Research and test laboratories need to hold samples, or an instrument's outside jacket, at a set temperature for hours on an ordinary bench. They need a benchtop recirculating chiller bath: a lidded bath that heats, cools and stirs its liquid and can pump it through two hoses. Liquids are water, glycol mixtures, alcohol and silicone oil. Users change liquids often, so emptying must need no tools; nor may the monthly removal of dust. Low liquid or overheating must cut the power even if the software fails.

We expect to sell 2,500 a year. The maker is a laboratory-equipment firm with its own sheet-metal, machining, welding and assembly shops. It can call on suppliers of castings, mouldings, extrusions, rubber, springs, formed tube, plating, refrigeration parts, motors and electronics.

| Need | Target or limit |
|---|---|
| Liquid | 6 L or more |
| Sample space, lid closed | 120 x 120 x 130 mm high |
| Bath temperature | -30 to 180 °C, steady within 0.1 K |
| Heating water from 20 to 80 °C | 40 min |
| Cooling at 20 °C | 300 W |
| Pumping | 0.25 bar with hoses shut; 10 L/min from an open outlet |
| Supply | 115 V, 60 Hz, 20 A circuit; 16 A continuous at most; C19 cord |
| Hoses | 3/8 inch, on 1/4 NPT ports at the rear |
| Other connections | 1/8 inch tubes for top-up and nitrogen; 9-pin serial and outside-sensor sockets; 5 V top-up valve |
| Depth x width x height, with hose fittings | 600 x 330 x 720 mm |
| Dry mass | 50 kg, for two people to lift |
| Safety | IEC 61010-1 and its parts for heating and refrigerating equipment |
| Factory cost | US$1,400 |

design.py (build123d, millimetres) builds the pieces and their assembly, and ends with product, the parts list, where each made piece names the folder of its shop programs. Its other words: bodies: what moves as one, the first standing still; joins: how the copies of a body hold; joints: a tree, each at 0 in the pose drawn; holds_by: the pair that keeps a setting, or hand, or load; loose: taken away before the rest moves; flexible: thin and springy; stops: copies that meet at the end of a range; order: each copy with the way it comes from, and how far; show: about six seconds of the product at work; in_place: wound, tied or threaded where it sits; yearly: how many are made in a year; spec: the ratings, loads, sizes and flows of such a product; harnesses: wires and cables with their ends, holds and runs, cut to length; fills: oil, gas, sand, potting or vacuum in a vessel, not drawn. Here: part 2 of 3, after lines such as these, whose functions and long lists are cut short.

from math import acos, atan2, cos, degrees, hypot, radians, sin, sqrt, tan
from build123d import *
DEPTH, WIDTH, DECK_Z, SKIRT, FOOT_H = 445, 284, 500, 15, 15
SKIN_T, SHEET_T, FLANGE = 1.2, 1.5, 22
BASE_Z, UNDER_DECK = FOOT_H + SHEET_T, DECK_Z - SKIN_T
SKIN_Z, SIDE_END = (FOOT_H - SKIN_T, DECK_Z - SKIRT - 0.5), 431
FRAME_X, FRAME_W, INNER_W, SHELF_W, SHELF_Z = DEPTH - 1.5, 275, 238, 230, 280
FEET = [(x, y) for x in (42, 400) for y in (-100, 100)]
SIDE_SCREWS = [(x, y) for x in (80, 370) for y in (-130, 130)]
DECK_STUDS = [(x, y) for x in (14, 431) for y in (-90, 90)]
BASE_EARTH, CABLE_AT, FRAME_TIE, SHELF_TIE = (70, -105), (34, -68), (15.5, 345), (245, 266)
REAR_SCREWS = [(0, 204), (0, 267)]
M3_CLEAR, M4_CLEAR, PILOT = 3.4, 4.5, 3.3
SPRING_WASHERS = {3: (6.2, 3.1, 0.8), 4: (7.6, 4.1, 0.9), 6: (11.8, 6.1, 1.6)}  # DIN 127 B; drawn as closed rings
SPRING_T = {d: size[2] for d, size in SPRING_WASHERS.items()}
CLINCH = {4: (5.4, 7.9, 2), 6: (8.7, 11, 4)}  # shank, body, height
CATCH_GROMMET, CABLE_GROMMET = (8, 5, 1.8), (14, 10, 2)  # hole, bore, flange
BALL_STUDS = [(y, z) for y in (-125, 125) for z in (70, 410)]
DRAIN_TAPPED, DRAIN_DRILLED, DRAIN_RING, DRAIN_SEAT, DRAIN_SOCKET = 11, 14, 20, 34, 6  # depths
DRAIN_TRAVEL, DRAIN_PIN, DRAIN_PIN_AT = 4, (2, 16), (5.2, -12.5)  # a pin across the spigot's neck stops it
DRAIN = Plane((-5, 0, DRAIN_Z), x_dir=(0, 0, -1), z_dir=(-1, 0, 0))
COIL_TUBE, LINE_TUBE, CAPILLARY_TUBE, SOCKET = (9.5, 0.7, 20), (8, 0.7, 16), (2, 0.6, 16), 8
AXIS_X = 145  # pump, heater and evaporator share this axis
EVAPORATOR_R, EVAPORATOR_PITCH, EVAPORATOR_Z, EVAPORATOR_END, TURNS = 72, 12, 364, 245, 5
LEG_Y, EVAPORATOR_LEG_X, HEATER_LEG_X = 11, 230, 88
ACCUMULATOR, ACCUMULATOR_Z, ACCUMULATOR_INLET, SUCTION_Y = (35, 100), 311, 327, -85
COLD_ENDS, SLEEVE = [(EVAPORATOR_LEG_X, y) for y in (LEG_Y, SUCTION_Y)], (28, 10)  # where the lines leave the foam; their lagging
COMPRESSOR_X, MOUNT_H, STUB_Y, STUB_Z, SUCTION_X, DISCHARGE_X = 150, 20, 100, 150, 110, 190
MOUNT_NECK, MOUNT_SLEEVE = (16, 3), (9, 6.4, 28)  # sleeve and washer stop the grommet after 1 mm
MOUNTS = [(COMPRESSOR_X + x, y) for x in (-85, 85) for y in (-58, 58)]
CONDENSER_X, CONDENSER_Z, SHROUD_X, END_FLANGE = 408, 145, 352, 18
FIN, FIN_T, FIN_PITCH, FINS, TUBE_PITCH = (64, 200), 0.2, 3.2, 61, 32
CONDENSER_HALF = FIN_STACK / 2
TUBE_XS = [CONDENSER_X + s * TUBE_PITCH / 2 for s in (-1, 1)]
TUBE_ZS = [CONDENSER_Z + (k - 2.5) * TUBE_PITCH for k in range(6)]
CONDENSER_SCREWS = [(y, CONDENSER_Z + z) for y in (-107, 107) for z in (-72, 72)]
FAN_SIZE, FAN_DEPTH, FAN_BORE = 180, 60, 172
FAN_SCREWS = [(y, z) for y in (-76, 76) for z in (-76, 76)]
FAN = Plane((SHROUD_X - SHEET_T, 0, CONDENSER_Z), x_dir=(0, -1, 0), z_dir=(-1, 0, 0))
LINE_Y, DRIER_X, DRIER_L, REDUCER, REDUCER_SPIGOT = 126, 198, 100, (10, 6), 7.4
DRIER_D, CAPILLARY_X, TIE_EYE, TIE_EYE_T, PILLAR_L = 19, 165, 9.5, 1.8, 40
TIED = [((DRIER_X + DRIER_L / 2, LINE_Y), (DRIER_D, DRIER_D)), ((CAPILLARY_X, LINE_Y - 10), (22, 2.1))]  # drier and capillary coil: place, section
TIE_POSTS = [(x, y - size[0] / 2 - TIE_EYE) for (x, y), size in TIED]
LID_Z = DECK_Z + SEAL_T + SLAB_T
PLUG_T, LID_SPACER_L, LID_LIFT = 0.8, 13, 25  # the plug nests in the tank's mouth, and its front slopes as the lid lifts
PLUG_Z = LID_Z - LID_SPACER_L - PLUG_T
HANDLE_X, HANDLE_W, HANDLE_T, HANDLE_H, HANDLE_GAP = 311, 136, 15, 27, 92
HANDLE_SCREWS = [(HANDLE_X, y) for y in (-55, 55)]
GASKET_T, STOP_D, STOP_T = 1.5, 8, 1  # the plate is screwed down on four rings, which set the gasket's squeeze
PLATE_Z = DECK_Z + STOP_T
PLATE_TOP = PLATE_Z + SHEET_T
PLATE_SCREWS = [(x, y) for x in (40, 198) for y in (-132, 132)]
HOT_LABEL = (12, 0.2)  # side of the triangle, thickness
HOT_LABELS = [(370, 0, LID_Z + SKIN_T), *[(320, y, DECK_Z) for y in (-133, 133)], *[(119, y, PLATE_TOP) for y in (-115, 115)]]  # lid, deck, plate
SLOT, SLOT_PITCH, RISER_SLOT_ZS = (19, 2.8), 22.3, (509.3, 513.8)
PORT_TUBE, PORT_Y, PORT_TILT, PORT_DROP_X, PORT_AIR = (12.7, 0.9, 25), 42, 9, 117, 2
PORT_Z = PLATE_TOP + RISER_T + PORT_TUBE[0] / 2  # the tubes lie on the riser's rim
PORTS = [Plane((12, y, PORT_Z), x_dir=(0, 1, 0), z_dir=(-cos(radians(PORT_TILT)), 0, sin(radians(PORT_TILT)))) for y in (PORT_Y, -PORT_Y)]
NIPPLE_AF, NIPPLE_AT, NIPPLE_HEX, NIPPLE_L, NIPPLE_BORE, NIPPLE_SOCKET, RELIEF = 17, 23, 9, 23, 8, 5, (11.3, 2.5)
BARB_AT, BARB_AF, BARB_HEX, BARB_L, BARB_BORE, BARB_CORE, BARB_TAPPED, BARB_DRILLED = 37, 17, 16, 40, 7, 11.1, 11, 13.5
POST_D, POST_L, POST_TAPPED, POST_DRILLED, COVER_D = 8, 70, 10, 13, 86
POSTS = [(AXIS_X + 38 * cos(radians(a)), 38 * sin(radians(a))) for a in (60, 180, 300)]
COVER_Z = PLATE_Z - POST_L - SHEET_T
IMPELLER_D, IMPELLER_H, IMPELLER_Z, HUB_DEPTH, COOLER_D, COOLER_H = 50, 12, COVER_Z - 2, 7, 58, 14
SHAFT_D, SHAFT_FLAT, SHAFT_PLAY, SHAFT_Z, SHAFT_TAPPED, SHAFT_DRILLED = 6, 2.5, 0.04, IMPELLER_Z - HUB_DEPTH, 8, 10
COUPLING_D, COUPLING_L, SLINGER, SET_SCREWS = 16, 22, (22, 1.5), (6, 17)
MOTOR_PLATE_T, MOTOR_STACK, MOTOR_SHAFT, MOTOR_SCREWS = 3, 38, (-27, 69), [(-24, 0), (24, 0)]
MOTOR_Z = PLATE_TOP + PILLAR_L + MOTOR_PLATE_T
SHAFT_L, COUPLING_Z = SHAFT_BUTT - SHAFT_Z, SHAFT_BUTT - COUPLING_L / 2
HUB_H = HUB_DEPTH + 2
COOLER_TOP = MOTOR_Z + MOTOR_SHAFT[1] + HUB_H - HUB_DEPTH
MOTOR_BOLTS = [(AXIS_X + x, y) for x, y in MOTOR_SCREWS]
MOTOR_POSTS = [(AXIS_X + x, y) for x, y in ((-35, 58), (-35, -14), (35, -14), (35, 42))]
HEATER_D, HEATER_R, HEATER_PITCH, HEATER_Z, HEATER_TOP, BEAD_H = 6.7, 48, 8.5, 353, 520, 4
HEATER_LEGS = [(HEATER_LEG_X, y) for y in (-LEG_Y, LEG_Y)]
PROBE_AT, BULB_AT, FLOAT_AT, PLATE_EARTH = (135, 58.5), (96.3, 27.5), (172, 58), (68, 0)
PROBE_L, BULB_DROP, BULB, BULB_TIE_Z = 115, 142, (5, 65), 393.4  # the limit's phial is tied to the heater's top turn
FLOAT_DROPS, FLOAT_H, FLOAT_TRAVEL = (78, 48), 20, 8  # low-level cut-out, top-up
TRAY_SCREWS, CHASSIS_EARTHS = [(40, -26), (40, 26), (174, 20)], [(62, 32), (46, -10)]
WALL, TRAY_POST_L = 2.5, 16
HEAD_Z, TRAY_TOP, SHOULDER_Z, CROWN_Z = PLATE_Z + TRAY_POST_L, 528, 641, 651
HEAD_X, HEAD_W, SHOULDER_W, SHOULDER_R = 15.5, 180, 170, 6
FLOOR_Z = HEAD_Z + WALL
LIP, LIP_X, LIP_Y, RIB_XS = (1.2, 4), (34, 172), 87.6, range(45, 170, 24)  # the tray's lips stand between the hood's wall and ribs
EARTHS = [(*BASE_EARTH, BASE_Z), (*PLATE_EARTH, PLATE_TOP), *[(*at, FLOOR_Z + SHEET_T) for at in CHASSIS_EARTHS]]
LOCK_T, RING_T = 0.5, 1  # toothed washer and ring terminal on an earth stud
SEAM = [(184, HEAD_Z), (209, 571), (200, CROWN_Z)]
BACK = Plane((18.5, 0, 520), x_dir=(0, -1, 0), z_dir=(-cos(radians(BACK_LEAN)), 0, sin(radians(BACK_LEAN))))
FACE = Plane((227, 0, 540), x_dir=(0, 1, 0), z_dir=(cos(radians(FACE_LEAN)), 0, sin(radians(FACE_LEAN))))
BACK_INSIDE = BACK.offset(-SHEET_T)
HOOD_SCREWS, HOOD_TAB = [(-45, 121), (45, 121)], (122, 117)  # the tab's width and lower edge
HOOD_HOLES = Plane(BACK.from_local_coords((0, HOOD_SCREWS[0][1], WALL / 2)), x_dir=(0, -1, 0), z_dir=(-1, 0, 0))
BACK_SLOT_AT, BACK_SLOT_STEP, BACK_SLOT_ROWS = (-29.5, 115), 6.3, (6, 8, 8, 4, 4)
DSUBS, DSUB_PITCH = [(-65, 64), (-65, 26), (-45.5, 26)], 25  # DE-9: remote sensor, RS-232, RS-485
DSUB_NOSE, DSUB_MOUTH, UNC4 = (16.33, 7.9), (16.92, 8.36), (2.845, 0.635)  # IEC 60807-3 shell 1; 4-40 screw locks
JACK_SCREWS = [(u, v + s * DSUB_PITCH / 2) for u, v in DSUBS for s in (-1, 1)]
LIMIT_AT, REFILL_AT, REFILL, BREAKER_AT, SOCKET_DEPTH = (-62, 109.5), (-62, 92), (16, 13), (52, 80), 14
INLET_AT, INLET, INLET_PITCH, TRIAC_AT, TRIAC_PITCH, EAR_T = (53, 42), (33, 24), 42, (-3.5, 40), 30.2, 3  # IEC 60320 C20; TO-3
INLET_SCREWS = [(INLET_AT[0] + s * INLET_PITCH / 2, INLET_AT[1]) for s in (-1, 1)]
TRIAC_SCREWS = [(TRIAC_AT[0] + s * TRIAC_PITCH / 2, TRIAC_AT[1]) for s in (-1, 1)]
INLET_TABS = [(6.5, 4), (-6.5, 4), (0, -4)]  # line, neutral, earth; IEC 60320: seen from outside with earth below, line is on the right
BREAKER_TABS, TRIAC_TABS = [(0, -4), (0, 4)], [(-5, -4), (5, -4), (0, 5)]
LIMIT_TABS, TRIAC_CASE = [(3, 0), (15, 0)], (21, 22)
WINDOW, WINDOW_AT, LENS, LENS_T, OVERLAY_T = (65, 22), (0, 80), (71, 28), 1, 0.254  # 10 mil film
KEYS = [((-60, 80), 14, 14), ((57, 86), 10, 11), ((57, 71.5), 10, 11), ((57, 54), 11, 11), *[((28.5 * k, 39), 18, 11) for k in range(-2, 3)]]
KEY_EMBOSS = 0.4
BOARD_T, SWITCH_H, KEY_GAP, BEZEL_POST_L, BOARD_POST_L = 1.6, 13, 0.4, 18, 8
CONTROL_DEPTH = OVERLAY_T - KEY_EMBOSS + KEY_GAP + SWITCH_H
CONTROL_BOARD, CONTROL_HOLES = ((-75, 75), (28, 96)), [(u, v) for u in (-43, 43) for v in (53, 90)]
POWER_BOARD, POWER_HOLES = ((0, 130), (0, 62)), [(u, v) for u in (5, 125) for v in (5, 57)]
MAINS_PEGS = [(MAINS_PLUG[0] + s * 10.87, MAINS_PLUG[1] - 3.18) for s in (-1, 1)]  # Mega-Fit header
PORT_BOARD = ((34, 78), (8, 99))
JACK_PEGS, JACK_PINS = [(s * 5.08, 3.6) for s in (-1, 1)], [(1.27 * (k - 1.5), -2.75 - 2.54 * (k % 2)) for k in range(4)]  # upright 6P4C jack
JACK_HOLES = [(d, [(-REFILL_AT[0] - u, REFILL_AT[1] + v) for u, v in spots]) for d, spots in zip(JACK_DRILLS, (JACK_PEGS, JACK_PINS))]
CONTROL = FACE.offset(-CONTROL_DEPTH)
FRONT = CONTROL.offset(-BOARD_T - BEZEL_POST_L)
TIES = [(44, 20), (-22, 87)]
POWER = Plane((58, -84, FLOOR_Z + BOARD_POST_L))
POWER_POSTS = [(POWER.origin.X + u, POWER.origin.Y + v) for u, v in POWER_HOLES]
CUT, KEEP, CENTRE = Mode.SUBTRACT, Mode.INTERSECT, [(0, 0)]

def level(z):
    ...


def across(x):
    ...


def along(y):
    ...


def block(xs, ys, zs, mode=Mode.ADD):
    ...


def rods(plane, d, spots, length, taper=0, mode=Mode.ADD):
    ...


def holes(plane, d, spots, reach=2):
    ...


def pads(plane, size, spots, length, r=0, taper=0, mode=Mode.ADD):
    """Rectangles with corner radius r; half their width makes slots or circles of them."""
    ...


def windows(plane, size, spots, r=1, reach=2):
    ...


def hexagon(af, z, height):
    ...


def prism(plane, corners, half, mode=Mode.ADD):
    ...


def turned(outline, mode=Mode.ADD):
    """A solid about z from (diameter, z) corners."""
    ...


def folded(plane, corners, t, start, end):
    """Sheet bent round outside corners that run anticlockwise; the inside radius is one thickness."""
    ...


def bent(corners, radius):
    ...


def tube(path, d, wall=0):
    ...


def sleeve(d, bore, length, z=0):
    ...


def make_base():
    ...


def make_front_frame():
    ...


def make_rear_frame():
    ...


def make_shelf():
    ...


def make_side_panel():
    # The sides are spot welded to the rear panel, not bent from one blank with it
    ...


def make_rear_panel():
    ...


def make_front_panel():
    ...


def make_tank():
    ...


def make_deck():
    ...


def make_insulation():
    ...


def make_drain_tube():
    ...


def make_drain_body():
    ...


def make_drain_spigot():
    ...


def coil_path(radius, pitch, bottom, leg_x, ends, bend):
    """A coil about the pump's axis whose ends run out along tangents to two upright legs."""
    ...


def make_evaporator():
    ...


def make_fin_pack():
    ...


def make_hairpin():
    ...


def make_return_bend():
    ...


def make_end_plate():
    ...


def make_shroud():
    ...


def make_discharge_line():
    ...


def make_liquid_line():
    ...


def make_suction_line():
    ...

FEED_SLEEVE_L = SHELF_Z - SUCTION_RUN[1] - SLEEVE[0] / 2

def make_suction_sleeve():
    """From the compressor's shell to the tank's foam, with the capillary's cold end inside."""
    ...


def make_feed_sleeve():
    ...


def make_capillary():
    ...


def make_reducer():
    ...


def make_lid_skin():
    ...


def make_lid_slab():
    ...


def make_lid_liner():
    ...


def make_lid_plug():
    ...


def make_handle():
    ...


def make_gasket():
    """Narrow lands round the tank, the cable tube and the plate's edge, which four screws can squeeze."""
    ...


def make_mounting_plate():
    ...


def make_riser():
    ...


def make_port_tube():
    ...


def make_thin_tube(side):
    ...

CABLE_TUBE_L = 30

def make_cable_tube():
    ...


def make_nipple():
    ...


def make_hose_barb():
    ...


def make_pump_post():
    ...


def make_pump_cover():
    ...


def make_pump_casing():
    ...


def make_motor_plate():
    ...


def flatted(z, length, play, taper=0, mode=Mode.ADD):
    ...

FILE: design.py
def vaned_wheel(d, height, vanes, mouth, depth):
    """Impeller or motor fan: radial vanes on a disc, keyed by the shaft's flat and held by an end screw."""
    with BuildPart() as part:
        rods(Plane.XY, d, CENTRE, 2, 1)
        rods(Plane.XY, 10.5, CENTRE, HUB_H, 1)
        for k in range(vanes):
            pads(Plane.XY.rotated((0, 0, 360 * k / vanes)), (d / 2 - 10.5, 2), [(d / 4 + 4.75, 0)], height, taper=1)
        flatted(mouth, depth, 0.18, 0.6, CUT)
        holes(Plane.XY, M3_CLEAR, CENTRE, height)
    return part.part


def make_impeller():
    return vaned_wheel(IMPELLER_D, IMPELLER_H, 6, 0, HUB_DEPTH)


def make_motor_fan():
    """Its vanes face the motor and draw air up along it."""
    return vaned_wheel(COOLER_D, COOLER_H, 8, HUB_H, -HUB_DEPTH)


SHAFT_FLATS = [(0, HUB_DEPTH + 1), (SHAFT_L - 9, SHAFT_L)]


def make_pump_shaft():
    with BuildPart() as part:
        rods(Plane.XY, SHAFT_D - SHAFT_PLAY, CENTRE, SHAFT_L)
        for span in SHAFT_FLATS:
            block((SHAFT_FLAT, SHAFT_D), (-SHAFT_D, SHAFT_D), span, CUT)
        holes(Plane.XY, 3, CENTRE, SHAFT_TAPPED)
        holes(Plane.XY, 2.5, CENTRE, SHAFT_DRILLED)
    return part.part


COUPLING_OUTLINE = [(COUPLING_D - 1, COUPLING_L), (COUPLING_D, COUPLING_L - 0.5), (COUPLING_D, SLINGER[1]), SLINGER, (SLINGER[0], 0)]


def make_coupling():
    with BuildPart() as part:
        turned(COUPLING_OUTLINE)
        holes(Plane.XY, SHAFT_D, CENTRE, COUPLING_L)
        rods(Plane.YZ, 4, [(0, z) for z in SET_SCREWS], COUPLING_D, mode=CUT)
    return part.part


# Head

def head_section(x, inset=0, narrower=0, raised=0):
    low, high = HEAD_W / 2 - inset - narrower, SHOULDER_W / 2 - inset - narrower
    bottom, shoulder = HEAD_Z + inset + raised, SHOULDER_Z - 0.8 * inset
    with BuildSketch(across(x)) as section:
        with BuildLine():
            Polyline((-high, shoulder), (-low, bottom), (low, bottom), (high, shoulder))
            ThreePointArc((high, shoulder), (0, CROWN_Z - inset), (-high, shoulder))
        make_face()
        fillet(section.vertices().group_by(Axis.Y)[-1], SHOULDER_R - inset)
    return section.sketch


def behind_seam(shift=0):
    (x0, z0), knee, (x1, z1) = [(x + shift, z) for x, z in SEAM]
    with BuildPart() as part:
        prism(Plane.XZ, [(-100, z0 - 100), (x0, z0 - 100), (x0, z0), knee, (2 * x1 - knee[0], 2 * z1 - knee[1]), (-100, z1 + 100)], HEAD_W)
    return part.part


def head_room(inset):
    with BuildPart() as part:
        extrude(head_section(0, inset, raised=-inset), FACE.origin.X, dir=(1, 0, 0))
    return part.part


def hood_body():
    with BuildPart() as tongue:  # tucks under the bezel
        add(head_room(WALL + 0.8))
        add(behind_seam(4), mode=KEEP)
        block((0, DEPTH), (-60, 60), (SEAM[1][1], CROWN_Z), KEEP)
    with BuildPart() as part:
        add(head_room(0))
        add(behind_seam(), mode=KEEP)
        add(tongue.part)
        split(bisect_by=BACK.offset(WALL), keep=Keep.BOTTOM)
        split(bisect_by=level(TRAY_TOP))
    return part.part


def lips(play=0, run=0, mode=Mode.ADD):
    pads(level(TRAY_TOP), (LIP_X[1] - LIP_X[0] + 2 * run, LIP[0] + 2 * play), [(sum(LIP_X) / 2, s * LIP_Y) for s in (-1, 1)], LIP[1] + 2 * play, 0, 1.5, mode)


def make_hood():
    with BuildPart() as root:  # of the tongue
        block((0, DEPTH), (-60, 60), (HEAD_Z, CROWN_Z))
        add([behind_seam(-5), head_room(WALL + 2)], mode=CUT)
    with BuildPart() as room:
        add(head_room(WALL))
        add(root.part, mode=CUT)
        pads(BACK, (HOOD_TAB[0], 40), [(0, HOOD_TAB[1] + 20)], 5, 3, mode=CUT)
        pads(level(TRAY_TOP + 90), (3.2, 7), [(x, s * (LIP_Y - 0.3)) for x in RIB_XS for s in (-1, 1)], -90, 0, 0.55, CUT)
    with BuildPart() as part:
        add(hood_body())
        add(room.part, mode=CUT)
        lips(0.15, 9, CUT)
        holes(HOOD_HOLES, M3_CLEAR, [(u, 0) for u, _ in HOOD_SCREWS])
    return part.part


def tray_body(inset=0):
    with BuildPart() as part:
        pads(level(TRAY_TOP), (200 - 2 * inset, HEAD_W - 1 - 2 * inset), [(HEAD_X + 100, 0)], HEAD_Z + inset - TRAY_TOP, 3 - inset, taper=1)
        add(behind_seam(inset), mode=KEEP)
        rods(Plane.YZ, PORT_TUBE[0] + 2 * PORT_AIR, [(y, PORT_Z) for y in (-PORT_Y, PORT_Y)], PORT_DROP_X - 14, mode=CUT)  # air over the hot tubes
    return part.part


def floor_openings(lead_hole):
    """What passes both the tray and the chassis; the tray's smaller holes keep the sensors' leads off the metal."""
    floor = level(FLOOR_Z)
    holes(floor, M4_CLEAR, TRAY_SCREWS, 3)
    holes(floor, SLINGER[0] + 4, [(AXIS_X, 0)], 3)
    holes(floor, 10, MOTOR_POSTS, 3)
    holes(floor, lead_hole, [PROBE_AT, FLOAT_AT], 3)
    holes(floor, 14, [CABLE_AT], 3)
    windows(floor, (42, 46), [(HEATER_LEG_X - 9, 0)], 8, 3)
    windows(floor, (24, 24), [BULB_AT], 8, 3)  # passes the phial with its gland


def make_tray():
    with BuildPart() as part:
        add(tray_body())
        add(tray_body(WALL), mode=CUT)
        lips()
        floor_openings(9)
        windows(level(FLOOR_Z), (20, 11), [(x + 4.5, y) for x, y in MOTOR_POSTS[2:]], 5.5, 3)
    return part.part


CHIN_LEAN, FACE_R = 25, 3.5
SMILE = (92, 28, -4)  # the face's lower edge: half width, height at the ends and in the middle


def bezel_body(inset=0):
    half, ends, middle = SMILE[0], SMILE[1] + inset / 3, SMILE[2] + inset / 3
    with BuildPart() as part:
        loft([head_section(SEAM[0][0] - 1, inset), head_section(FACE.origin.X + 3, inset, 0.7, 6.2)], ruled=True)
        with BuildSketch(FACE.offset(-inset)):
            with BuildLine():
                Polyline((half, ends), (half, 250), (-half, 250), (-half, ends))
                ThreePointArc((-half, ends), (0, middle), (half, ends))
            make_face()
        extrude(amount=120, dir=(-sin(radians(CHIN_LEAN)), 0, -cos(radians(CHIN_LEAN))), mode=KEEP)
        fillet(part.faces().filter_by(FACE)[0].edges(), FACE_R - inset)
    return part.part


def overlay_blank(grow=0):
    with BuildPart() as part:
        with BuildSketch():
            with BuildLine():
                ThreePointArc((-79, 24), (0, -1), (79, 24))
                Line((79, 24), (77, 96))
                ThreePointArc((77, 96), (0, 105), (-77, 96))
                Line((-77, 96), (-79, 24))
            make_face()
            if grow:
                offset(amount=grow)
        extrude(amount=-OVERLAY_T, dir=(0, 0, 1))
    return part.part


def make_bezel():
    """In the frame of its face."""
    with BuildPart() as shell:
        add(bezel_body())
        add([bezel_body(WALL), behind_seam()], mode=CUT)
        prism(level(FLOOR_Z - 5), [(180, -53.5), (197, -53), (197, 53), (180, 53.5)], 10, CUT)  # room for the chassis
    with BuildPart() as part:
        add(FACE.location.inverse() * shell.part)
        rods(level(-WALL), 8.3, CONTROL_HOLES, WALL - CONTROL_DEPTH, 1)
        rods(level(-WALL), 4, CONTROL_HOLES, -CONTROL_DEPTH, mode=CUT)
        add(overlay_blank(0.3), mode=CUT)
        windows(Plane.XY, (LENS[0] + 0.5, LENS[1] + 0.5), [WINDOW_AT], 1, OVERLAY_T + LENS_T)
        windows(Plane.XY, WINDOW, [WINDOW_AT], 1, 3)
        for at, w, h in KEYS:
            windows(Plane.XY, (w + 2, h + 2), [at], min(w, h) / 2 + 1, 3)
    return part.part


def overlay_flat():
    with BuildPart() as part:
        add(overlay_blank())
        windows(Plane.XY, WINDOW, [WINDOW_AT])
    return part.part


def key_domes(z, mode=Mode.ADD):
    for at, w, h in KEYS:
        pads(level(z), (w + 2 * KEY_EMBOSS, h + 2 * KEY_EMBOSS), [at], KEY_EMBOSS, min(w, h) / 2 + KEY_EMBOSS, 45, mode)


def make_overlay():
    """One film with embossed keys, each over the stem of a switch."""
    with BuildPart() as part:
        add(overlay_flat())
        key_domes(0)
        key_domes(-OVERLAY_T, CUT)
    return part.part


def make_display_window():
    with BuildPart() as part:
        pads(level(-OVERLAY_T), LENS, [WINDOW_AT], -LENS_T, 1)
    return part.part


def make_chassis():
    def foot(wall):
        return wall.origin.X + (FLOOR_Z - wall.origin.Z) * wall.y_dir.X / wall.y_dir.Z, FLOOR_Z

    def top(wall, v):
        return wall.from_local_coords((0, v)).X, wall.from_local_coords((0, v)).Z

    slots = [(BACK_SLOT_AT[0] + k * SLOT_PITCH, BACK_SLOT_AT[1] - row * BACK_SLOT_STEP) for k, rows in enumerate(BACK_SLOT_ROWS) for row in range(rows)]
    with BuildPart() as outline:
        with BuildSketch(BACK):
            with BuildLine():
                Polyline((-81.5, 117), (-85, 10), (-85, -10), (85, -10), (85, 10), (81.5, 117))
                ThreePointArc((81.5, 117), (0, 128), (-81.5, 117))
            make_face()
        extrude(amount=10, both=True)
        block((25, SEAM[0][0]), (-85, 85), (FLOOR_Z - 1, FLOOR_Z + 5))
        block((100, DEPTH), (-52, 52), (HEAD_Z, CROWN_Z))
    with BuildPart() as part:
        folded(Plane.XZ, [top(BACK, 130), foot(BACK), foot(FRONT), top(FRONT, 98)], SHEET_T, -HEAD_W / 2, HEAD_W / 2)
        add(outline.part, mode=KEEP)
        floor_openings(16)
        holes(level(FLOOR_Z), 4.2, POWER_POSTS)
        holes(level(FLOOR_Z), 4, CHASSIS_EARTHS)
        holes(FRONT, M3_CLEAR, CONTROL_HOLES + [(u, v + s * 4) for u, v in TIES for s in (-1, 1)])
        holes(BACK, 3.2, JACK_SCREWS + INLET_SCREWS + TRIAC_SCREWS)
        holes(BACK, 2.3, HOOD_SCREWS)
        holes(BACK, 10.2, [LIMIT_AT])
        windows(BACK, SLOT, slots, SLOT[1] / 2)
        windows(BACK, (10, 18.5), DSUBS, 2.5)
        for at, (w, h) in ((REFILL_AT, REFILL), (INLET_AT, INLET), (BREAKER_AT, (14, 13))):
            windows(BACK, (w + 0.3, h + 0.3), [at], 0.5)
    return part.part


def make_board(size, *drillings):
    with BuildPart() as part:
        block(*size, (0, BOARD_T))
        for d, spots in drillings:
            holes(Plane.XY, d, spots)
    return part.part


# Bought units

def make_compressor():
    foot, centre = BASE_Z + MOUNT_H, [(COMPRESSOR_X, 0)]
    with BuildPart() as part:
        with BuildSketch(level(foot + 2)), Locations(*centre):
            Ellipse(92, 75)
        extrude(amount=160)
        fillet(part.edges().filter_by(GeomType.ELLIPSE), 30)
        with BuildSketch(level(110)), Locations(*centre):  # the shell's weld
            Ellipse(95, 78)
        extrude(amount=5)
        pads(level(foot), (194, 140), centre, MOUNT_NECK[1], 12)
        holes(level(foot), MOUNT_NECK[0], MOUNTS, MOUNT_NECK[1])
        pads(along(-60), (62, 56), [(COMPRESSOR_X, 145)], 45, 4)  # starter and terminal box
        stubs = [(SUCTION_X, STUB_Z), (DISCHARGE_X, STUB_Z)]
        rods(along(STUB_Y), COIL_TUBE[0], stubs, 40)
        rods(along(STUB_Y), LINE_TUBE[0] + 0.1, stubs, 30, mode=CUT)
        rods(along(STUB_Y - 5), 6.4, [(COMPRESSOR_X + 12, STUB_Z)], 30)  # charging stub, pinched shut
    return part.part


def make_fan_frame():
    with BuildPart() as part:
        pads(Plane.XY, (FAN_SIZE, FAN_SIZE), CENTRE, FAN_DEPTH, 8)
        holes(Plane.XY, FAN_BORE, CENTRE, FAN_DEPTH)
        holes(Plane.XY, 4, FAN_SCREWS, 12)
        for size in ((FAN_SIZE, 8), (8, FAN_SIZE)):
            pads(level(FAN_DEPTH), size, CENTRE, -4)
        turned([(70, FAN_DEPTH), (70, FAN_DEPTH - 10), (12, FAN_DEPTH - 10), (12, 10)])
    return part.part


def make_fan_rotor():
    with BuildPart() as part:
        with PolarLocations(0, 5), Locations(Location((55, 0, 27), (40, 0, 0))):
            Box(60, 56, 1.5)
        rods(Plane.XY, FAN_BORE - 5, CENTRE, FAN_DEPTH, mode=KEEP)
        rods(level(5), 70, CENTRE, FAN_DEPTH - 15.2)
        rods(level(9.8), 12.1, CENTRE, FAN_DEPTH, mode=CUT)
    return part.part


def make_drier():
    with BuildPart() as part:
        turned([(5, 0), (5, 10), (DRIER_D, 22), (DRIER_D, DRIER_L - 20), (10, DRIER_L - 10), (10, DRIER_L)])
        turned([(2.1, 0), (2.1, 10), (17, 23), (17, DRIER_L - 21), (8.1, DRIER_L - 10), (8.1, DRIER_L)], CUT)
    return part.part


def accumulator_body():
    (d, length), x = ACCUMULATOR, EVAPORATOR_LEG_X
    with BuildPart() as part:
        rods(along((SUCTION_Y - LEG_Y + length) / 2), d, [(x, ACCUMULATOR_Z)], length)
        fillet(part.edges().filter_by(GeomType.CIRCLE), 5)
        rods(level(ACCUMULATOR_Z), COIL_TUBE[0] + 2, [(x, -LEG_Y)], ACCUMULATOR_INLET + SOCKET - ACCUMULATOR_Z)
        rods(level(ACCUMULATOR_Z), COIL_TUBE[0], COLD_ENDS[1:], EVAPORATOR_END - ACCUMULATOR_Z)
    return part.part


def make_accumulator():
    """Liquid stays below the mouth of the standpipe; oil returns through the hole at its foot."""
    (d, length), x, standpipe = ACCUMULATOR, EVAPORATOR_LEG_X, ACCUMULATOR_Z + 10 - EVAPORATOR_END
    with BuildPart() as room:
        rods(along((SUCTION_Y - LEG_Y + length) / 2 - 1), d - 2, [(x, ACCUMULATOR_Z)], length - 2)
        fillet(room.edges().filter_by(GeomType.CIRCLE), 4)
    with BuildPart() as part:
        add(accumulator_body())
        add(room.part, mode=CUT)
        rods(level(ACCUMULATOR_Z), COIL_TUBE[0] + 0.1, [(x, -LEG_Y)], d, mode=CUT)
        rods(level(EVAPORATOR_END), COIL_TUBE[0], COLD_ENDS[1:], standpipe)
        rods(level(EVAPORATOR_END), LINE_TUBE[0] + 0.1, COLD_ENDS[1:], standpipe, mode=CUT)
        rods(along(SUCTION_Y), 1, [(x, ACCUMULATOR_Z - 13)], 6, mode=CUT)
    return part.part


def make_tie(w, h):
    """About the middle of what it holds; the eye lies on a pillar."""
    seat, eye = level(BASE_Z + PILLAR_L - TUBE_ZS[0]), -w / 2 - TIE_EYE
    with BuildPart() as part:
        pads(across(-1.8), (w + 2.4, h + 2.4), CENTRE, 3.6, (h + 2.4) / 2)
        pads(seat, (8.8, 4.6), [(0, -w / 2 - 2.6)], -seat.origin.Z, 1)
        pads(seat, (8.8, 12), [(0, eye + 1.6)], TIE_EYE_T, 4.4)
        holes(seat, 4.4, [(0, eye)])
        windows(Plane.YZ, (w, h), CENTRE, h / 2)
    return part.part


def make_motor():
    with BuildPart() as part:
        pads(Plane.XY, (61, 64), [(0, 10)], MOTOR_STACK, 4)
        pads(level(-9), (35, 34), [(0, 36)], MOTOR_STACK + 18, 3)  # coil
        pads(level(-6), (36, 13), CENTRE, MOTOR_STACK + 12)
        rods(level(-14), 16, CENTRE, MOTOR_STACK + 28)  # bearings
        holes(Plane.XY, SHAFT_D + 0.08, CENTRE, 50)
        holes(Plane.XY, 4.3, MOTOR_SCREWS, 50)
    return part.part


def make_motor_shaft():
    low, high = MOTOR_SHAFT
    with BuildPart() as part:
        flatted(low, high - low, -SHAFT_PLAY / 2)
        rods(level(low + 10), SHAFT_D - SHAFT_PLAY / 2, CENTRE, high - low - 18)
        holes(level(high), 3, CENTRE, SHAFT_TAPPED)
    return part.part


def tabs(z, spots, length=-9):
    pads(level(z), (6.3, 0.8), spots, length)


def make_heater():
    with BuildPart() as part:
        add(tube(coil_path(HEATER_R, HEATER_PITCH, HEATER_Z, HEATER_LEG_X, (HEATER_TOP, HEATER_TOP), 14), HEATER_D))
        rods(level(PLATE_Z), 15, HEATER_LEGS, -3)
        rods(level(PLATE_Z), 10, HEATER_LEGS, 10)
    return part.part


def make_heater_tab():
    with BuildPart() as part:
        tabs(0, CENTRE, 9)
    return part.part


def make_sensor(*tip):
    with BuildPart() as part:
        turned([(5, 12), (5, 4), (8, 4), (8, -9), (3, -9), *tip])
        hexagon(11, 0, 4)
    return part.part


def make_phial_tie(wire=0.8):
    with BuildSketch() as loop, Locations((-HEATER_D / 2, 0)):
        RectangleRounded(HEATER_D + BULB[0] + wire + 0.1, HEATER_D * sqrt(2) + wire + 0.3, HEATER_D / 2)
    return tube(loop.wire(), wire)


def make_float_stem():
    with BuildPart() as part:
        rods(level(10), 8, CENTRE, -FLOAT_DROPS[0] - 12)
        hexagon(12, -4, 4)
        for drop in (*FLOAT_DROPS, FLOAT_DROPS[1] - FLOAT_H - FLOAT_TRAVEL - 2):
            rods(level(-drop), 13, CENTRE, -2)
    return part.part


def make_limit_thermostat():
    with BuildPart() as part:
        pads(Plane.XY, (36, 18), [(9, 0)], -30, 2)
        rods(Plane.XY, 10, CENTRE, 7)
        rods(Plane.XY, 6.1, CENTRE, 7, mode=CUT)
        tabs(-30, LIMIT_TABS)
    return part.part


def make_limit_capillary():
    start, knee = [BACK_INSIDE.from_local_coords((LIMIT_AT[0] + 24, LIMIT_AT[1], -depth)) for depth in (30, 40)]
    return tube(bent([start, knee, (*BULB_AT, knee.Z), (*BULB_AT, PLATE_TOP + 12)], 15), 1.5)


def make_limit_knob():
    with BuildPart() as part:
        turned([(6, 0), (6, 7.5), (8.5, 7.5), (8.5, 11), (7.5, 12)])
        windows(level(12), (10, 1), CENTRE, 0, 1)
    return part.part


def make_inlet():
    with BuildPart() as part:
        pads(Plane.XY, (INLET_PITCH + 9, INLET[1] + 4), CENTRE, -EAR_T, 4)
        pads(level(SHEET_T), INLET, CENTRE, -23, 0.5)
        pads(level(SHEET_T), (29.5, 21), CENTRE, -20, 4, mode=CUT)
        pads(level(-3), (5, 1.8), INLET_TABS, -17)
        tabs(-21, INLET_TABS)
        holes(Plane.XY, 3.5, [(s * INLET_PITCH / 2, 0) for s in (-1, 1)], EAR_T)
    return part.part


def make_breaker():
    with BuildPart() as part:
        rods(Plane.XY, 19, CENTRE, 3)
        block((-10, 10), (-7.5, 7.5), (0, 3), KEEP)
        rods(Plane.XY, 7, CENTRE, 6)
        pads(Plane.XY, (14, 13), CENTRE, -24, 0.5)
        prism(Plane.XZ, [(-7.7, -SHEET_T), (-7, -8), (7, -8), (7.7, -SHEET_T)], 3)  # snap wings
        tabs(-24, BREAKER_TABS)
    return part.part


def make_triac_flange():
    with BuildPart() as part:
        pads(Plane.XY, (39, 14), CENTRE, -EAR_T, 7)
        pads(Plane.XY, TRIAC_CASE, CENTRE, -EAR_T, 2)
        holes(Plane.XY, 4, [(s * TRIAC_PITCH / 2, 0) for s in (-1, 1)], EAR_T)
    return part.part


def make_triac():
    with BuildPart() as part:
        pads(level(-EAR_T), TRIAC_CASE, CENTRE, EAR_T - 10, 2)
        tabs(-10, TRIAC_TABS)
    return part.part


def d_shape(size, wall=0, mode=Mode.ADD):
    width, height, r = size[0] + 2 * wall, size[1] + 2 * wall, 2.6 + wall
    with BuildSketch() as shell:
        Trapezoid(width + 2 * r * (1 / tan(radians(40)) - 1), height, 80, rotation=-90)
        fillet(shell.vertices(), r)
    extrude(shell.sketch, 6, mode=mode)


def make_dsub(male):
    contacts = [(-1.42, 2.77 * (k - 2)) for k in range(5)] + [(1.42, 2.77 * (k - 1.5)) for k in range(4)]
    with BuildPart() as part:
        pads(Plane.XY, (12.5, 30.8), CENTRE, -SOCKET_DEPTH, 1)
        if male:
            d_shape(DSUB_MOUTH, 0.4)
            d_shape(DSUB_MOUTH, mode=CUT)
        else:
            d_shape(DSUB_NOSE)
        rods(Plane.XY, 1, contacts, 5.5 if male else 6, mode=Mode.ADD if male else CUT)
        holes(Plane.XY, UNC4[0], [(0, s * DSUB_PITCH / 2) for s in (-1, 1)], 7)
    return part.part


def make_refill_socket():
    with BuildPart() as part:
        pads(level(SHEET_T), REFILL, CENTRE, -SOCKET_DEPTH - SHEET_T, 0.5)
        windows(Plane.XY, (9.9, 6.8), [(0, 1)], 0, 10)  # 6P4C modular plug
        windows(Plane.XY, (4, 4), [(0, -3)], 0, 10)
        for d, spots in ((3.1, JACK_PEGS), (0.6, JACK_PINS)):
            rods(level(-SOCKET_DEPTH), d, spots, -3)
    return part.part


# Standard parts

def make_screw(d, length, head, height, point=0):
    with BuildPart() as part:
        tip = [(d, point - length), (0.2 * d, -length)] if point else [(d, -length)]
        turned([(0.6 * head, height), (head, 0.45 * height), (head, 0), (d, 0), *tip])
        for size in ((0.5 * head, 0.2 * d), (0.2 * d, 0.5 * head)):
            windows(level(height), size, CENTRE, 0, height / 2)
    return part.part


def make_bolt(length):
    with BuildPart() as part:
        hexagon(10, 0, 4)
        rods(Plane.XY, 6, CENTRE, -length)
    return part.part


def make_nut(d, af, height):
    with BuildPart() as part:
        hexagon(af, 0, height)
        holes(Plane.XY, d, CENTRE, height)
    return part.part


def make_flange_nut():
    with BuildPart() as part:
        hexagon(7, 0, 4.6)
        turned([(10, 0), (10, 0.8), (6.8, 1.5)])  # without its teeth
        holes(Plane.XY, 4, CENTRE, 5)
    return part.part


def make_clinch_nut(d):
    shank, body, height = CLINCH[d]
    with BuildPart() as part:
        turned([(shank, -0.9), (shank, 0), (body, 0), (body, height)])
        holes(Plane.XY, d, CENTRE, height)
    return part.part


def make_hex_post(d, af, length, stud, tapped):
    with BuildPart() as part:
        hexagon(af, 0, length)
        rods(Plane.XY, d, CENTRE, -stud)
        holes(level(length), d, CENTRE, tapped)
    return part.part


def make_round(*outline):
    with BuildPart() as part:
        turned(outline)
    return part.part


def make_mount():
    (neck, t), (d, _, length) = MOUNT_NECK, MOUNT_SLEEVE
    with BuildPart() as part:
        turned([(30, 0), (26, MOUNT_H), (neck, MOUNT_H), (neck, MOUNT_H + t), (neck + 3, MOUNT_H + t), (neck, length - 1)])
        holes(Plane.XY, d + 2, CENTRE, length)
    return part.part


def make_grommet(hole, bore, flange):
    with BuildPart() as part:
        for z in (0, -SHEET_T - flange):
            rods(level(z), hole + 4, CENTRE, flange)
        fillet(part.edges().filter_by(GeomType.CIRCLE), 0.4 * flange)
        rods(Plane.XY, hole, CENTRE, -SHEET_T)
        holes(Plane.XY, bore, CENTRE, 4)
    return part.part


def make_hot_label():
    """Three waves over a bar; the print is drawn as a shallow cut."""
    side, t = HOT_LABEL
    high = side * sin(radians(60)) / 2
    with BuildPart() as part:
        prism(level(t / 2), [(-side / 2, -high), (side / 2, -high), (0, high)], t / 2)
        windows(level(t), (6, 0.8), [(0, -3.8)], 0, t / 2)
        for x in (-1.5, 0, 1.5):
            wave = [(x + 0.3 * sin(radians(60 * k)), 0.6 * k - 2.8) for k in range(7)]
            prism(level(t), [(u + 0.3, v) for u, v in wave] + [(u - 0.3, v) for u, v in wave[::-1]], t / 2, CUT)
    return part.part


def on(plane, spots, flip=False):
    return [plane.location * Pos(*spot) * Rot(180 * flip, 0, 0) for spot in spots]


if __name__ == "__main__":
    here, centre = Location(), [(AXIS_X, 0)]
    side_panel, end_plate, hairpin, return_bend = make_side_panel(), make_end_plate(), make_hairpin(), make_return_bend()
    port_tube, nipple, barb, pump_post, female_dsub = make_port_tube(), make_nipple(), make_hose_barb(), make_pump_post(), make_dsub(False)
    m3x6, m3x8, m3x10, m3x20 = [make_screw(3, n, 5.6, 2.4) for n in (6, 8, 10, 20)]
    m4x8, m4x12, m4x45 = [make_screw(4, n, 8, 3.1) for n in (8, 12, 45)]
    small_tapping, tapping, m6x40 = make_screw(2.9, 9.5, 5.5, 2.4, 2.3), make_screw(4.2, 9.5, 8, 3.5, 3.4), make_bolt(40)
    clinch4, clinch6, nut4, nut8, nut10 = make_clinch_nut(4), make_clinch_nut(6), make_nut(4, 7, 3.2), make_nut(8, 13, 4), make_nut(10, 14, 3)
    flange_nut, lock_washer, stop_ring, lock_nut = make_flange_nut(), sleeve(8, 4.3, LOCK_T), sleeve(STOP_D, 4.1, STOP_T), make_nut(3, 5.5, 4)
    spring3, spring4, spring6 = [sleeve(*size) for size in SPRING_WASHERS.values()]
    bead, heater_tab = make_round((6, 0), (6, BEAD_H)), make_heater_tab()
    insert, tray_post, board_post = sleeve(4, 3, 6, -6), sleeve(7.1, 4, TRAY_POST_L), sleeve(4.2, 3, BOARD_POST_L)
    pillar, bezel_post, jack_screw = make_hex_post(4, 7, PILLAR_L, 8, 10), make_hex_post(3, 5.5, BEZEL_POST_L, 6, 6), make_hex_post(UNC4[0], 4.8, 4.5, 6, 3.5)
    foot, mount, catch = make_round((21, -FOOT_H), (25, 0), (6, 0), (6, 18)), make_mount(), make_grommet(*CATCH_GROMMET)
    earth_stud, weld_stud, set_screw = make_round((4, 0), (4, 12)), make_round((5.5, 0), (5.5, 1), (4, 1), (4, 10)), make_round((4, -5), (4, 0))
    ball_stud = make_round((4, 8), (4, 0), (5, 0), (5, -5.5), (5.6, -6), (5.6, -7.5), (3, -10.5))
    mount_sleeve, mount_cap, lid_spacer, level_float = sleeve(*MOUNT_SLEEVE), sleeve(18, 6.4, 1.6), sleeve(6, 3.2, LID_SPACER_L), sleeve(24, 8.4, FLOAT_H)
    hot_label = make_hot_label()
    mount_seats = on(level(BASE_Z + MOUNT_SLEEVE[2]), MOUNTS)
    hub_seats = on(level(IMPELLER_Z - HUB_H), centre, True) + on(level(COOLER_TOP), centre)
    post_seats, casing_seats, motor_seats = on(level(PLATE_TOP), POSTS), on(level(COVER_Z - WALL), POSTS, True), on(level(MOTOR_Z + MOTOR_STACK), MOTOR_BOLTS)
    side_seats, fan_seats = on(level(SKIN_Z[0]), SIDE_SCREWS, True), on(FAN.offset(-SHEET_T), FAN_SCREWS, True)
    assembly = Compound(children=[
        here * make_base(),  # Base-1
        here * make_rear_frame(),  # Rear frame-1
        here * make_front_frame(),  # Front frame-1
        here * make_shelf(),  # Shelf-1
        *[place * clinch6 for place in on(level(BASE_Z), FEET)],  # Base nut
        *[place * clinch4 for place in on(level(BASE_Z), SIDE_SCREWS)],  # Side nut
        *[across(SKIN_T + n * SHEET_T).location * Pos(*at) * clinch4 for n, at in enumerate(REAR_SCREWS, 1)],  # Rear nut
        *[place * foot for place in on(level(FOOT_H), FEET)],  # Foot
        *[place * side_panel for place in (here, Pos(0, 0, sum(SKIN_Z)) * Rot(180, 0, 0))],  # Side panel
        here * make_rear_panel(),  # Rear panel-1
        *[place * lock_washer for place in side_seats],  # Side washer
        *[place * Pos(Z=LOCK_T) * m4x8 for place in side_seats],  # Side screw
        *[place * m4x8 for place in on(Plane.YZ, REAR_SCREWS, True)],  # Rear screw
        here * make_front_panel(),  # Front panel-1
        *[place * ball_stud for place in on(across(FRAME_X + 2), BALL_STUDS)],  # Ball stud
        *[place * catch for place in on(across(FRAME_X), BALL_STUDS)],  # Catch grommet
        Pos(*CABLE_AT, SHELF_Z) * make_grommet(*CABLE_GROMMET),  # Cable grommet-1
        here * make_deck(),  # Deck-1
        here * make_tank(),  # Tank-1
        *[place * weld_stud for place in on(level(UNDER_DECK), DECK_STUDS, True)],  # Deck stud
        *[place * flange_nut for place in on(level(UNDER_DECK - SHEET_T), DECK_STUDS, True)],  # Deck nut
        *[place * clinch4 for place in on(level(UNDER_DECK), PLATE_SCREWS, True)],  # Plate nut
        here * make_insulation(),  # Insulation-1
        here * make_drain_tube(),  # Drain tube-1
        DRAIN.location * make_drain_body(),  # Drain body-1
        DRAIN.location * make_drain_spigot(),  # Drain spigot-1
        DRAIN.offset(-DRAIN_RING).location * Torus(6, 1),  # Drain O-ring-1
        DRAIN.location * Plane.XZ.location * Pos(*DRAIN_PIN_AT) * sleeve(DRAIN_PIN[0], 1.2, DRAIN_PIN[1], -DRAIN_PIN[1] / 2),  # Drain pin-1
        here * make_evaporator(),  # Evaporator-1
        here * make_accumulator(),  # Accumulator-1
        *[place * clinch6 for place in on(level(FOOT_H), MOUNTS, True)],  # Mount nut
        *[place * mount for place in on(level(BASE_Z), MOUNTS)],  # Compressor mount
        *[place * mount_sleeve for place in on(level(BASE_Z), MOUNTS)],  # Mount sleeve
        here * make_compressor(),  # Compressor-1
        *[place * mount_cap for place in mount_seats],  # Stop washer
        *[place * Pos(Z=1.6) * spring6 for place in mount_seats],  # Mount washer

        *[place * Pos(Z=1.6 + SPRING_T[6]) * m6x40 for place in mount_seats],  # Compressor bolt
        along(CONDENSER_HALF).location * Pos(CONDENSER_X, CONDENSER_Z) * make_fin_pack(),  # Fin pack-1
        *[place * end_plate for place in (here, Pos(0, 0, 2 * CONDENSER_Z) * Rot(180, 0, 0))],  # End plate
        *[Pos(CONDENSER_X, CONDENSER_HALF + SOCKET, z) * Rot(0, 0, 180) * hairpin for z in TUBE_ZS],  # Hairpin
        *[Pos(TUBE_XS[1 - k % 2], CONDENSER_HALF, z + TUBE_PITCH / 2) * Rot(0, 90, 0) * return_bend for k, z in enumerate(TUBE_ZS[:-1])],  # Return bend
        here * make_shroud(),  # Shroud-1
        *[place * tapping for place in on(across(FAN.origin.X), CONDENSER_SCREWS, True)],  # Shroud screw
        *[place * tapping for place in on(across(FRAME_X), CONDENSER_SCREWS)],  # Condenser screw
        FAN.location * make_fan_frame(),  # Fan frame-1
        FAN.location * make_fan_rotor(),  # Fan rotor-1
        *[place * lock_washer for place in fan_seats],  # Fan washer
        *[place * Pos(Z=LOCK_T) * m4x8 for place in fan_seats],  # Fan screw
        here * make_discharge_line(),  # Discharge line-1
        here * make_liquid_line(),  # Liquid line-1
        across(DRIER_X).location * Pos(LINE_Y, TUBE_ZS[0]) * make_drier(),  # Filter drier-1
        here * make_capillary(),  # Capillary-1
        Pos(*COLD_ENDS[0], EVAPORATOR_END) * make_reducer(),  # Reducer-1
        here * make_suction_line(),  # Suction line-1
        here * make_suction_sleeve(),  # Suction sleeve-1
        Pos(*COLD_ENDS[0], SHELF_Z - FEED_SLEEVE_L) * make_feed_sleeve(),  # Feed sleeve-1
        *[place * clinch4 for place in on(level(FOOT_H), TIE_POSTS, True)],  # Tie nut
        *[place * pillar for place in on(level(BASE_Z), TIE_POSTS)],  # Tie standoff
        Pos(*TIED[0][0], TUBE_ZS[0]) * make_tie(*TIED[0][1]),  # Drier tie-1
        Pos(*TIED[1][0], TUBE_ZS[0]) * make_tie(*TIED[1][1]),  # Capillary tie-1
        *[place * m4x8 for place in on(level(BASE_Z + PILLAR_L + TIE_EYE_T), TIE_POSTS)],  # Tie screw
        here * make_lid_skin(),  # Lid skin-1
        here * make_lid_slab(),  # Lid slab-1
        here * make_lid_liner(),  # Lid liner-1
        Pos(HANDLE_X, 0, LID_Z + SKIN_T) * make_handle(),  # Handle-1
        *[place * insert for place in on(level(LID_Z + SKIN_T), HANDLE_SCREWS, True)],  # Handle insert
        *[place * lid_spacer for place in on(level(PLUG_Z + PLUG_T), HANDLE_SCREWS)],  # Lid spacer
        here * make_lid_plug(),  # Lid plug-1
        *[place * m3x20 for place in on(level(PLUG_Z), HANDLE_SCREWS, True)],  # Handle screw
        here * make_gasket(),  # Gasket-1
        *[place * stop_ring for place in on(level(DECK_Z), PLATE_SCREWS)],  # Gasket stop
        here * make_mounting_plate(),  # Mounting plate-1
        *[place * m4x8 for place in on(level(PLATE_TOP), PLATE_SCREWS)],  # Plate screw
        here * make_riser(),  # Riser-1
        *[Pos(0, y, 0) * port_tube for y in (0, -2 * PORT_Y)],  # Port tube
        *[port.offset(NIPPLE_AT).location * nipple for port in PORTS],  # Nipple
        *[port.offset(BARB_AT).location * barb for port in PORTS],  # Hose barb
        here * make_thin_tube(1),  # Refill tube-1
        here * make_thin_tube(-1),  # Nitrogen tube-1
        Pos(*CABLE_AT, FLOOR_Z + 3 - CABLE_TUBE_L) * make_cable_tube(),  # Cable tube-1
        *[place * tray_post for place in on(level(PLATE_Z), TRAY_SCREWS)],  # Tray standoff
        *[place * clinch4 for place in on(level(PLATE_Z), MOTOR_POSTS, True)],  # Motor nut
        *[place * pillar for place in on(level(PLATE_TOP), MOTOR_POSTS)],  # Motor standoff
        here * make_motor_plate(),  # Motor plate-1
        *[place * spring4 for place in on(level(MOTOR_Z), MOTOR_POSTS)],  # Standoff washer
        *[place * m4x8 for place in on(level(MOTOR_Z + SPRING_T[4]), MOTOR_POSTS)],  # Standoff screw
        Pos(AXIS_X, 0, PLATE_TOP) * sleeve(12, 6.4, 1.6),  # Vapour washer-1
        Pos(AXIS_X, 0, MOTOR_Z) * make_motor(),  # Pump motor-1
        Pos(AXIS_X, 0, MOTOR_Z) * make_motor_shaft(),  # Motor shaft-1
        *[place * spring4 for place in motor_seats],  # Motor washer
        *[place * Pos(Z=SPRING_T[4]) * m4x45 for place in motor_seats],  # Motor screw
        Pos(AXIS_X, 0, COOLER_TOP) * Rot(180, 0, 0) * make_motor_fan(),  # Motor fan-1
        Pos(AXIS_X, 0, COUPLING_Z) * make_coupling(),  # Coupling-1
        *[place * set_screw for place in on(across(AXIS_X + SHAFT_FLAT + 5), [(0, COUPLING_Z + z) for z in SET_SCREWS])],  # Set screw
        Pos(AXIS_X, 0, SHAFT_Z) * make_pump_shaft(),  # Pump shaft-1
        Pos(AXIS_X, 0, IMPELLER_Z) * Rot(180, 0, 0) * make_impeller(),  # Impeller-1
        *[place * spring3 for place in hub_seats],  # Hub washer
        *[place * Pos(Z=SPRING_T[3]) * m3x8 for place in hub_seats],  # Hub screw
        *[place * pump_post for place in on(level(PLATE_Z - POST_L), POSTS)],  # Pump post
        *[place * spring4 for place in post_seats + casing_seats],  # Post washer
        *[place * Pos(Z=SPRING_T[4]) * m4x8 for place in post_seats],  # Post screw
        here * make_pump_cover(),  # Pump cover-1
        here * make_pump_casing(),  # Pump casing-1
        *[place * Pos(Z=SPRING_T[4]) * m4x12 for place in casing_seats],  # Casing screw
        here * make_heater(),  # Heater-1
        *[place * bead for place in on(level(HEATER_TOP), HEATER_LEGS)],  # Terminal bead
        *[place * heater_tab for place in on(level(HEATER_TOP + BEAD_H), HEATER_LEGS)],  # Terminal tab
        *[place * nut10 for place in on(level(PLATE_TOP), HEATER_LEGS)],  # Gland nut
        Pos(*PROBE_AT, PLATE_TOP) * make_sensor((3, -PROBE_L)),  # Probe-1
        Pos(*BULB_AT, PLATE_TOP) * make_sensor((3, BULB[1] + 2 - BULB_DROP), (BULB[0], BULB[1] - BULB_DROP), (BULB[0], -BULB_DROP)),  # Limit sensor-1
        Pos(*BULB_AT, BULB_TIE_Z) * Rot(0, 0, 135) * Rot(45, 0, 0) * make_phial_tie(),  # Phial tie-1
        Pos(*FLOAT_AT, PLATE_Z) * make_float_stem(),  # Float switch-1
        *[Pos(*FLOAT_AT, PLATE_Z - drop) * level_float for drop in FLOAT_DROPS],  # Float
        *[place * nut8 for place in on(level(PLATE_Z), [PROBE_AT, BULB_AT], True) + on(level(PLATE_TOP), [FLOAT_AT])],  # Sensor nut
        here * make_tray(),  # Tray-1
        here * make_chassis(),  # Chassis-1
        *[place * m4x12 for place in on(level(FLOOR_Z + SHEET_T), TRAY_SCREWS)],  # Tray screw
        *[Pos(x, y, z - SHEET_T) * earth_stud for x, y, z in EARTHS],  # Earth stud
        *[Pos(x, y, z) * lock_washer for x, y, z in EARTHS],  # Earth washer
        *[Pos(x, y, z + LOCK_T + RING_T) * nut4 for x, y, z in EARTHS],  # Earth nut
        *[place * board_post for place in on(level(FLOOR_Z), POWER_POSTS)],  # Board standoff
        POWER.location * make_board(POWER_BOARD, (3.2, POWER_HOLES), (3, MAINS_PEGS)),  # Power board-1
        *[place * m3x6 for place in on(POWER.offset(BOARD_T), POWER_HOLES)],  # Board screw
        BACK_INSIDE.location * Pos(*INLET_AT) * make_inlet(),  # Mains inlet-1
        BACK_INSIDE.location * Pos(*TRIAC_AT) * make_triac_flange(),  # Triac flange-1
        BACK_INSIDE.location * Pos(*TRIAC_AT) * make_triac(),  # Triac-1
        *[place * m3x10 for place in on(BACK, INLET_SCREWS + TRIAC_SCREWS)],  # Back screw
        *[place * lock_nut for place in on(BACK_INSIDE.offset(-EAR_T), INLET_SCREWS + TRIAC_SCREWS, True)],  # Back nut
        BACK.location * Pos(*BREAKER_AT) * make_breaker(),  # Circuit breaker-1
        BACK_INSIDE.location * Pos(*LIMIT_AT) * make_limit_thermostat(),  # Limit thermostat-1
        BACK_INSIDE.location * Pos(*LIMIT_AT) * make_limit_knob(),  # Limit knob-1
        here * make_limit_capillary(),  # Limit capillary-1
        BACK.location * Pos(*LIMIT_AT) * sleeve(12, 10, 5),  # Limit nut-1
        BACK_INSIDE.offset(-SOCKET_DEPTH).location * Rot(0, 180, 0) * make_board(PORT_BOARD, *JACK_HOLES),  # Port board-1
        BACK_INSIDE.location * Pos(*DSUBS[0]) * make_dsub(True),  # Sensor socket-1
        *[place * female_dsub for place in on(BACK_INSIDE, DSUBS[1:])],  # Serial socket
        BACK_INSIDE.location * Pos(*REFILL_AT) * make_refill_socket(),  # Refill socket-1
        *[place * jack_screw for place in on(BACK, JACK_SCREWS)],  # Jack screw
        FACE.location * make_bezel(),  # Bezel-1
        FACE.location * make_overlay(),  # Overlay-1
        FACE.location * make_display_window(),  # Display window-1
        *[place * insert for place in on(CONTROL, CONTROL_HOLES, True)],  # Insert
        CONTROL.offset(-BOARD_T).location * make_board(CONTROL_BOARD, (3.2, CONTROL_HOLES)),  # Control board-1
        *[place * bezel_post for place in on(CONTROL.offset(-BOARD_T), CONTROL_HOLES, True)],  # Bezel standoff
        *[place * m3x6 for place in on(FRONT.offset(-SHEET_T), CONTROL_HOLES, True)],  # Bezel screw
        here * make_hood(),  # Hood-1
        *[place * small_tapping for place in on(BACK.offset(WALL), HOOD_SCREWS)],  # Hood screw
        *[Pos(*at) * Rot(0, 0, 90) * hot_label for at in HOT_LABELS],  # Hot label
    ])


UP, DOWN, AHEAD, BEHIND, RIGHT, LEFT = (0, 0, 1), (0, 0, -1), (1, 0, 0), (-1, 0, 0), (0, 1, 0), (0, -1, 0)
BACK_OUT, BACK_IN, FACE_OUT, FACE_IN = tuple(BACK.z_dir), tuple(-BACK.z_dir), tuple(FACE.z_dir), tuple(-FACE.z_dir)
PORT_OUT = tuple(PORTS[0].z_dir)


def each(name, last, first=1):
    return [f"{name}-{k}" for k in range(first, last + 1)]


def made(material, finish, *names):
    return {name: {"folder": name.lower().replace(" ", "_"), "material": material, "finish": finish} for name in names}


def stainless(size, *names, grade=304, **more):
    return {name: {"bought": size, "material": f"stainless steel {grade}", "finish": "stainless steel", **more} for name in names}


def unit(name, material, finish, grams, *threads):
    return {"bought": name, "material": material, "finish": finish, "grams": grams, "threads": list(threads)}


def thread(male, d, pitch, start, end, at=(0, 0)):
    return {"male": male, "d": d, "pitch": pitch, "from": [*at, start], "to": [*at, end]}


def joined(how, host, *copies):
    return [[copy, host, how] for copy in copies]


def put(way, travel, *copies):
    return {"put": list(copies), "from": way, "travel": travel}


def lead(path, *copies):
    return {"put": list(copies), "path": path}


def group(name, first, *steps):
    return {"group": name, "steps": [{"put": first}, *steps]}


def behind_back(at, depth, tab=(0, 0)):
    return tuple(BACK.from_local_coords((at[0] + tab[0], at[1] + tab[1], -depth)))


def end(copy, by, at, out, **more):
    return {"on": copy, "by": by, "at": at, "out": out, **more}


def back_tabs(copy, at, depth, spots):
    return [end(copy, "spade 6.3", behind_back(at, depth, tab), BACK_IN) for tab in spots]


def header(board, ref, **more):
    return {"board": f"{board} board-1", "ref": ref, **more}


def harness(name, ends, runs, wires, **holds):
    return {"name": name, "after": "Plate screw-1", "ends": ends, "holds": holds, "runs": runs, "wires": wires}


def link(name, first, last, way, wires, step=1, **holds):
    """Wires as (net, size and colour, amps), pin to pin between two ends; a mains plug uses every second pin."""
    wires = [[net, f"a.{step * k + 1}", f"b.{k + 1}", *rest] for k, (net, *rest) in enumerate(wires)]
    return harness(name, {"a": first, "b": last}, [["a", *way, "b"]], wires, **holds)


def signals(nets, amps, wire="AWG26"):
    return [(net, f"{wire} {colour}", amps) for net, colour in zip(nets, ("black", "red", "orange", "yellow", "grey", "violet", "white", "blue"))]


# Wiring
INLET_L, INLET_N, INLET_PE = back_tabs("Mains inlet-1", INLET_AT, 28, INLET_TABS)
BREAKER_IN, BREAKER_OUT = back_tabs("Circuit breaker-1", BREAKER_AT, 30, BREAKER_TABS)
TRIAC_OUT, TRIAC_IN, TRIAC_GATE = back_tabs("Triac-1", TRIAC_AT, 17, TRIAC_TABS)
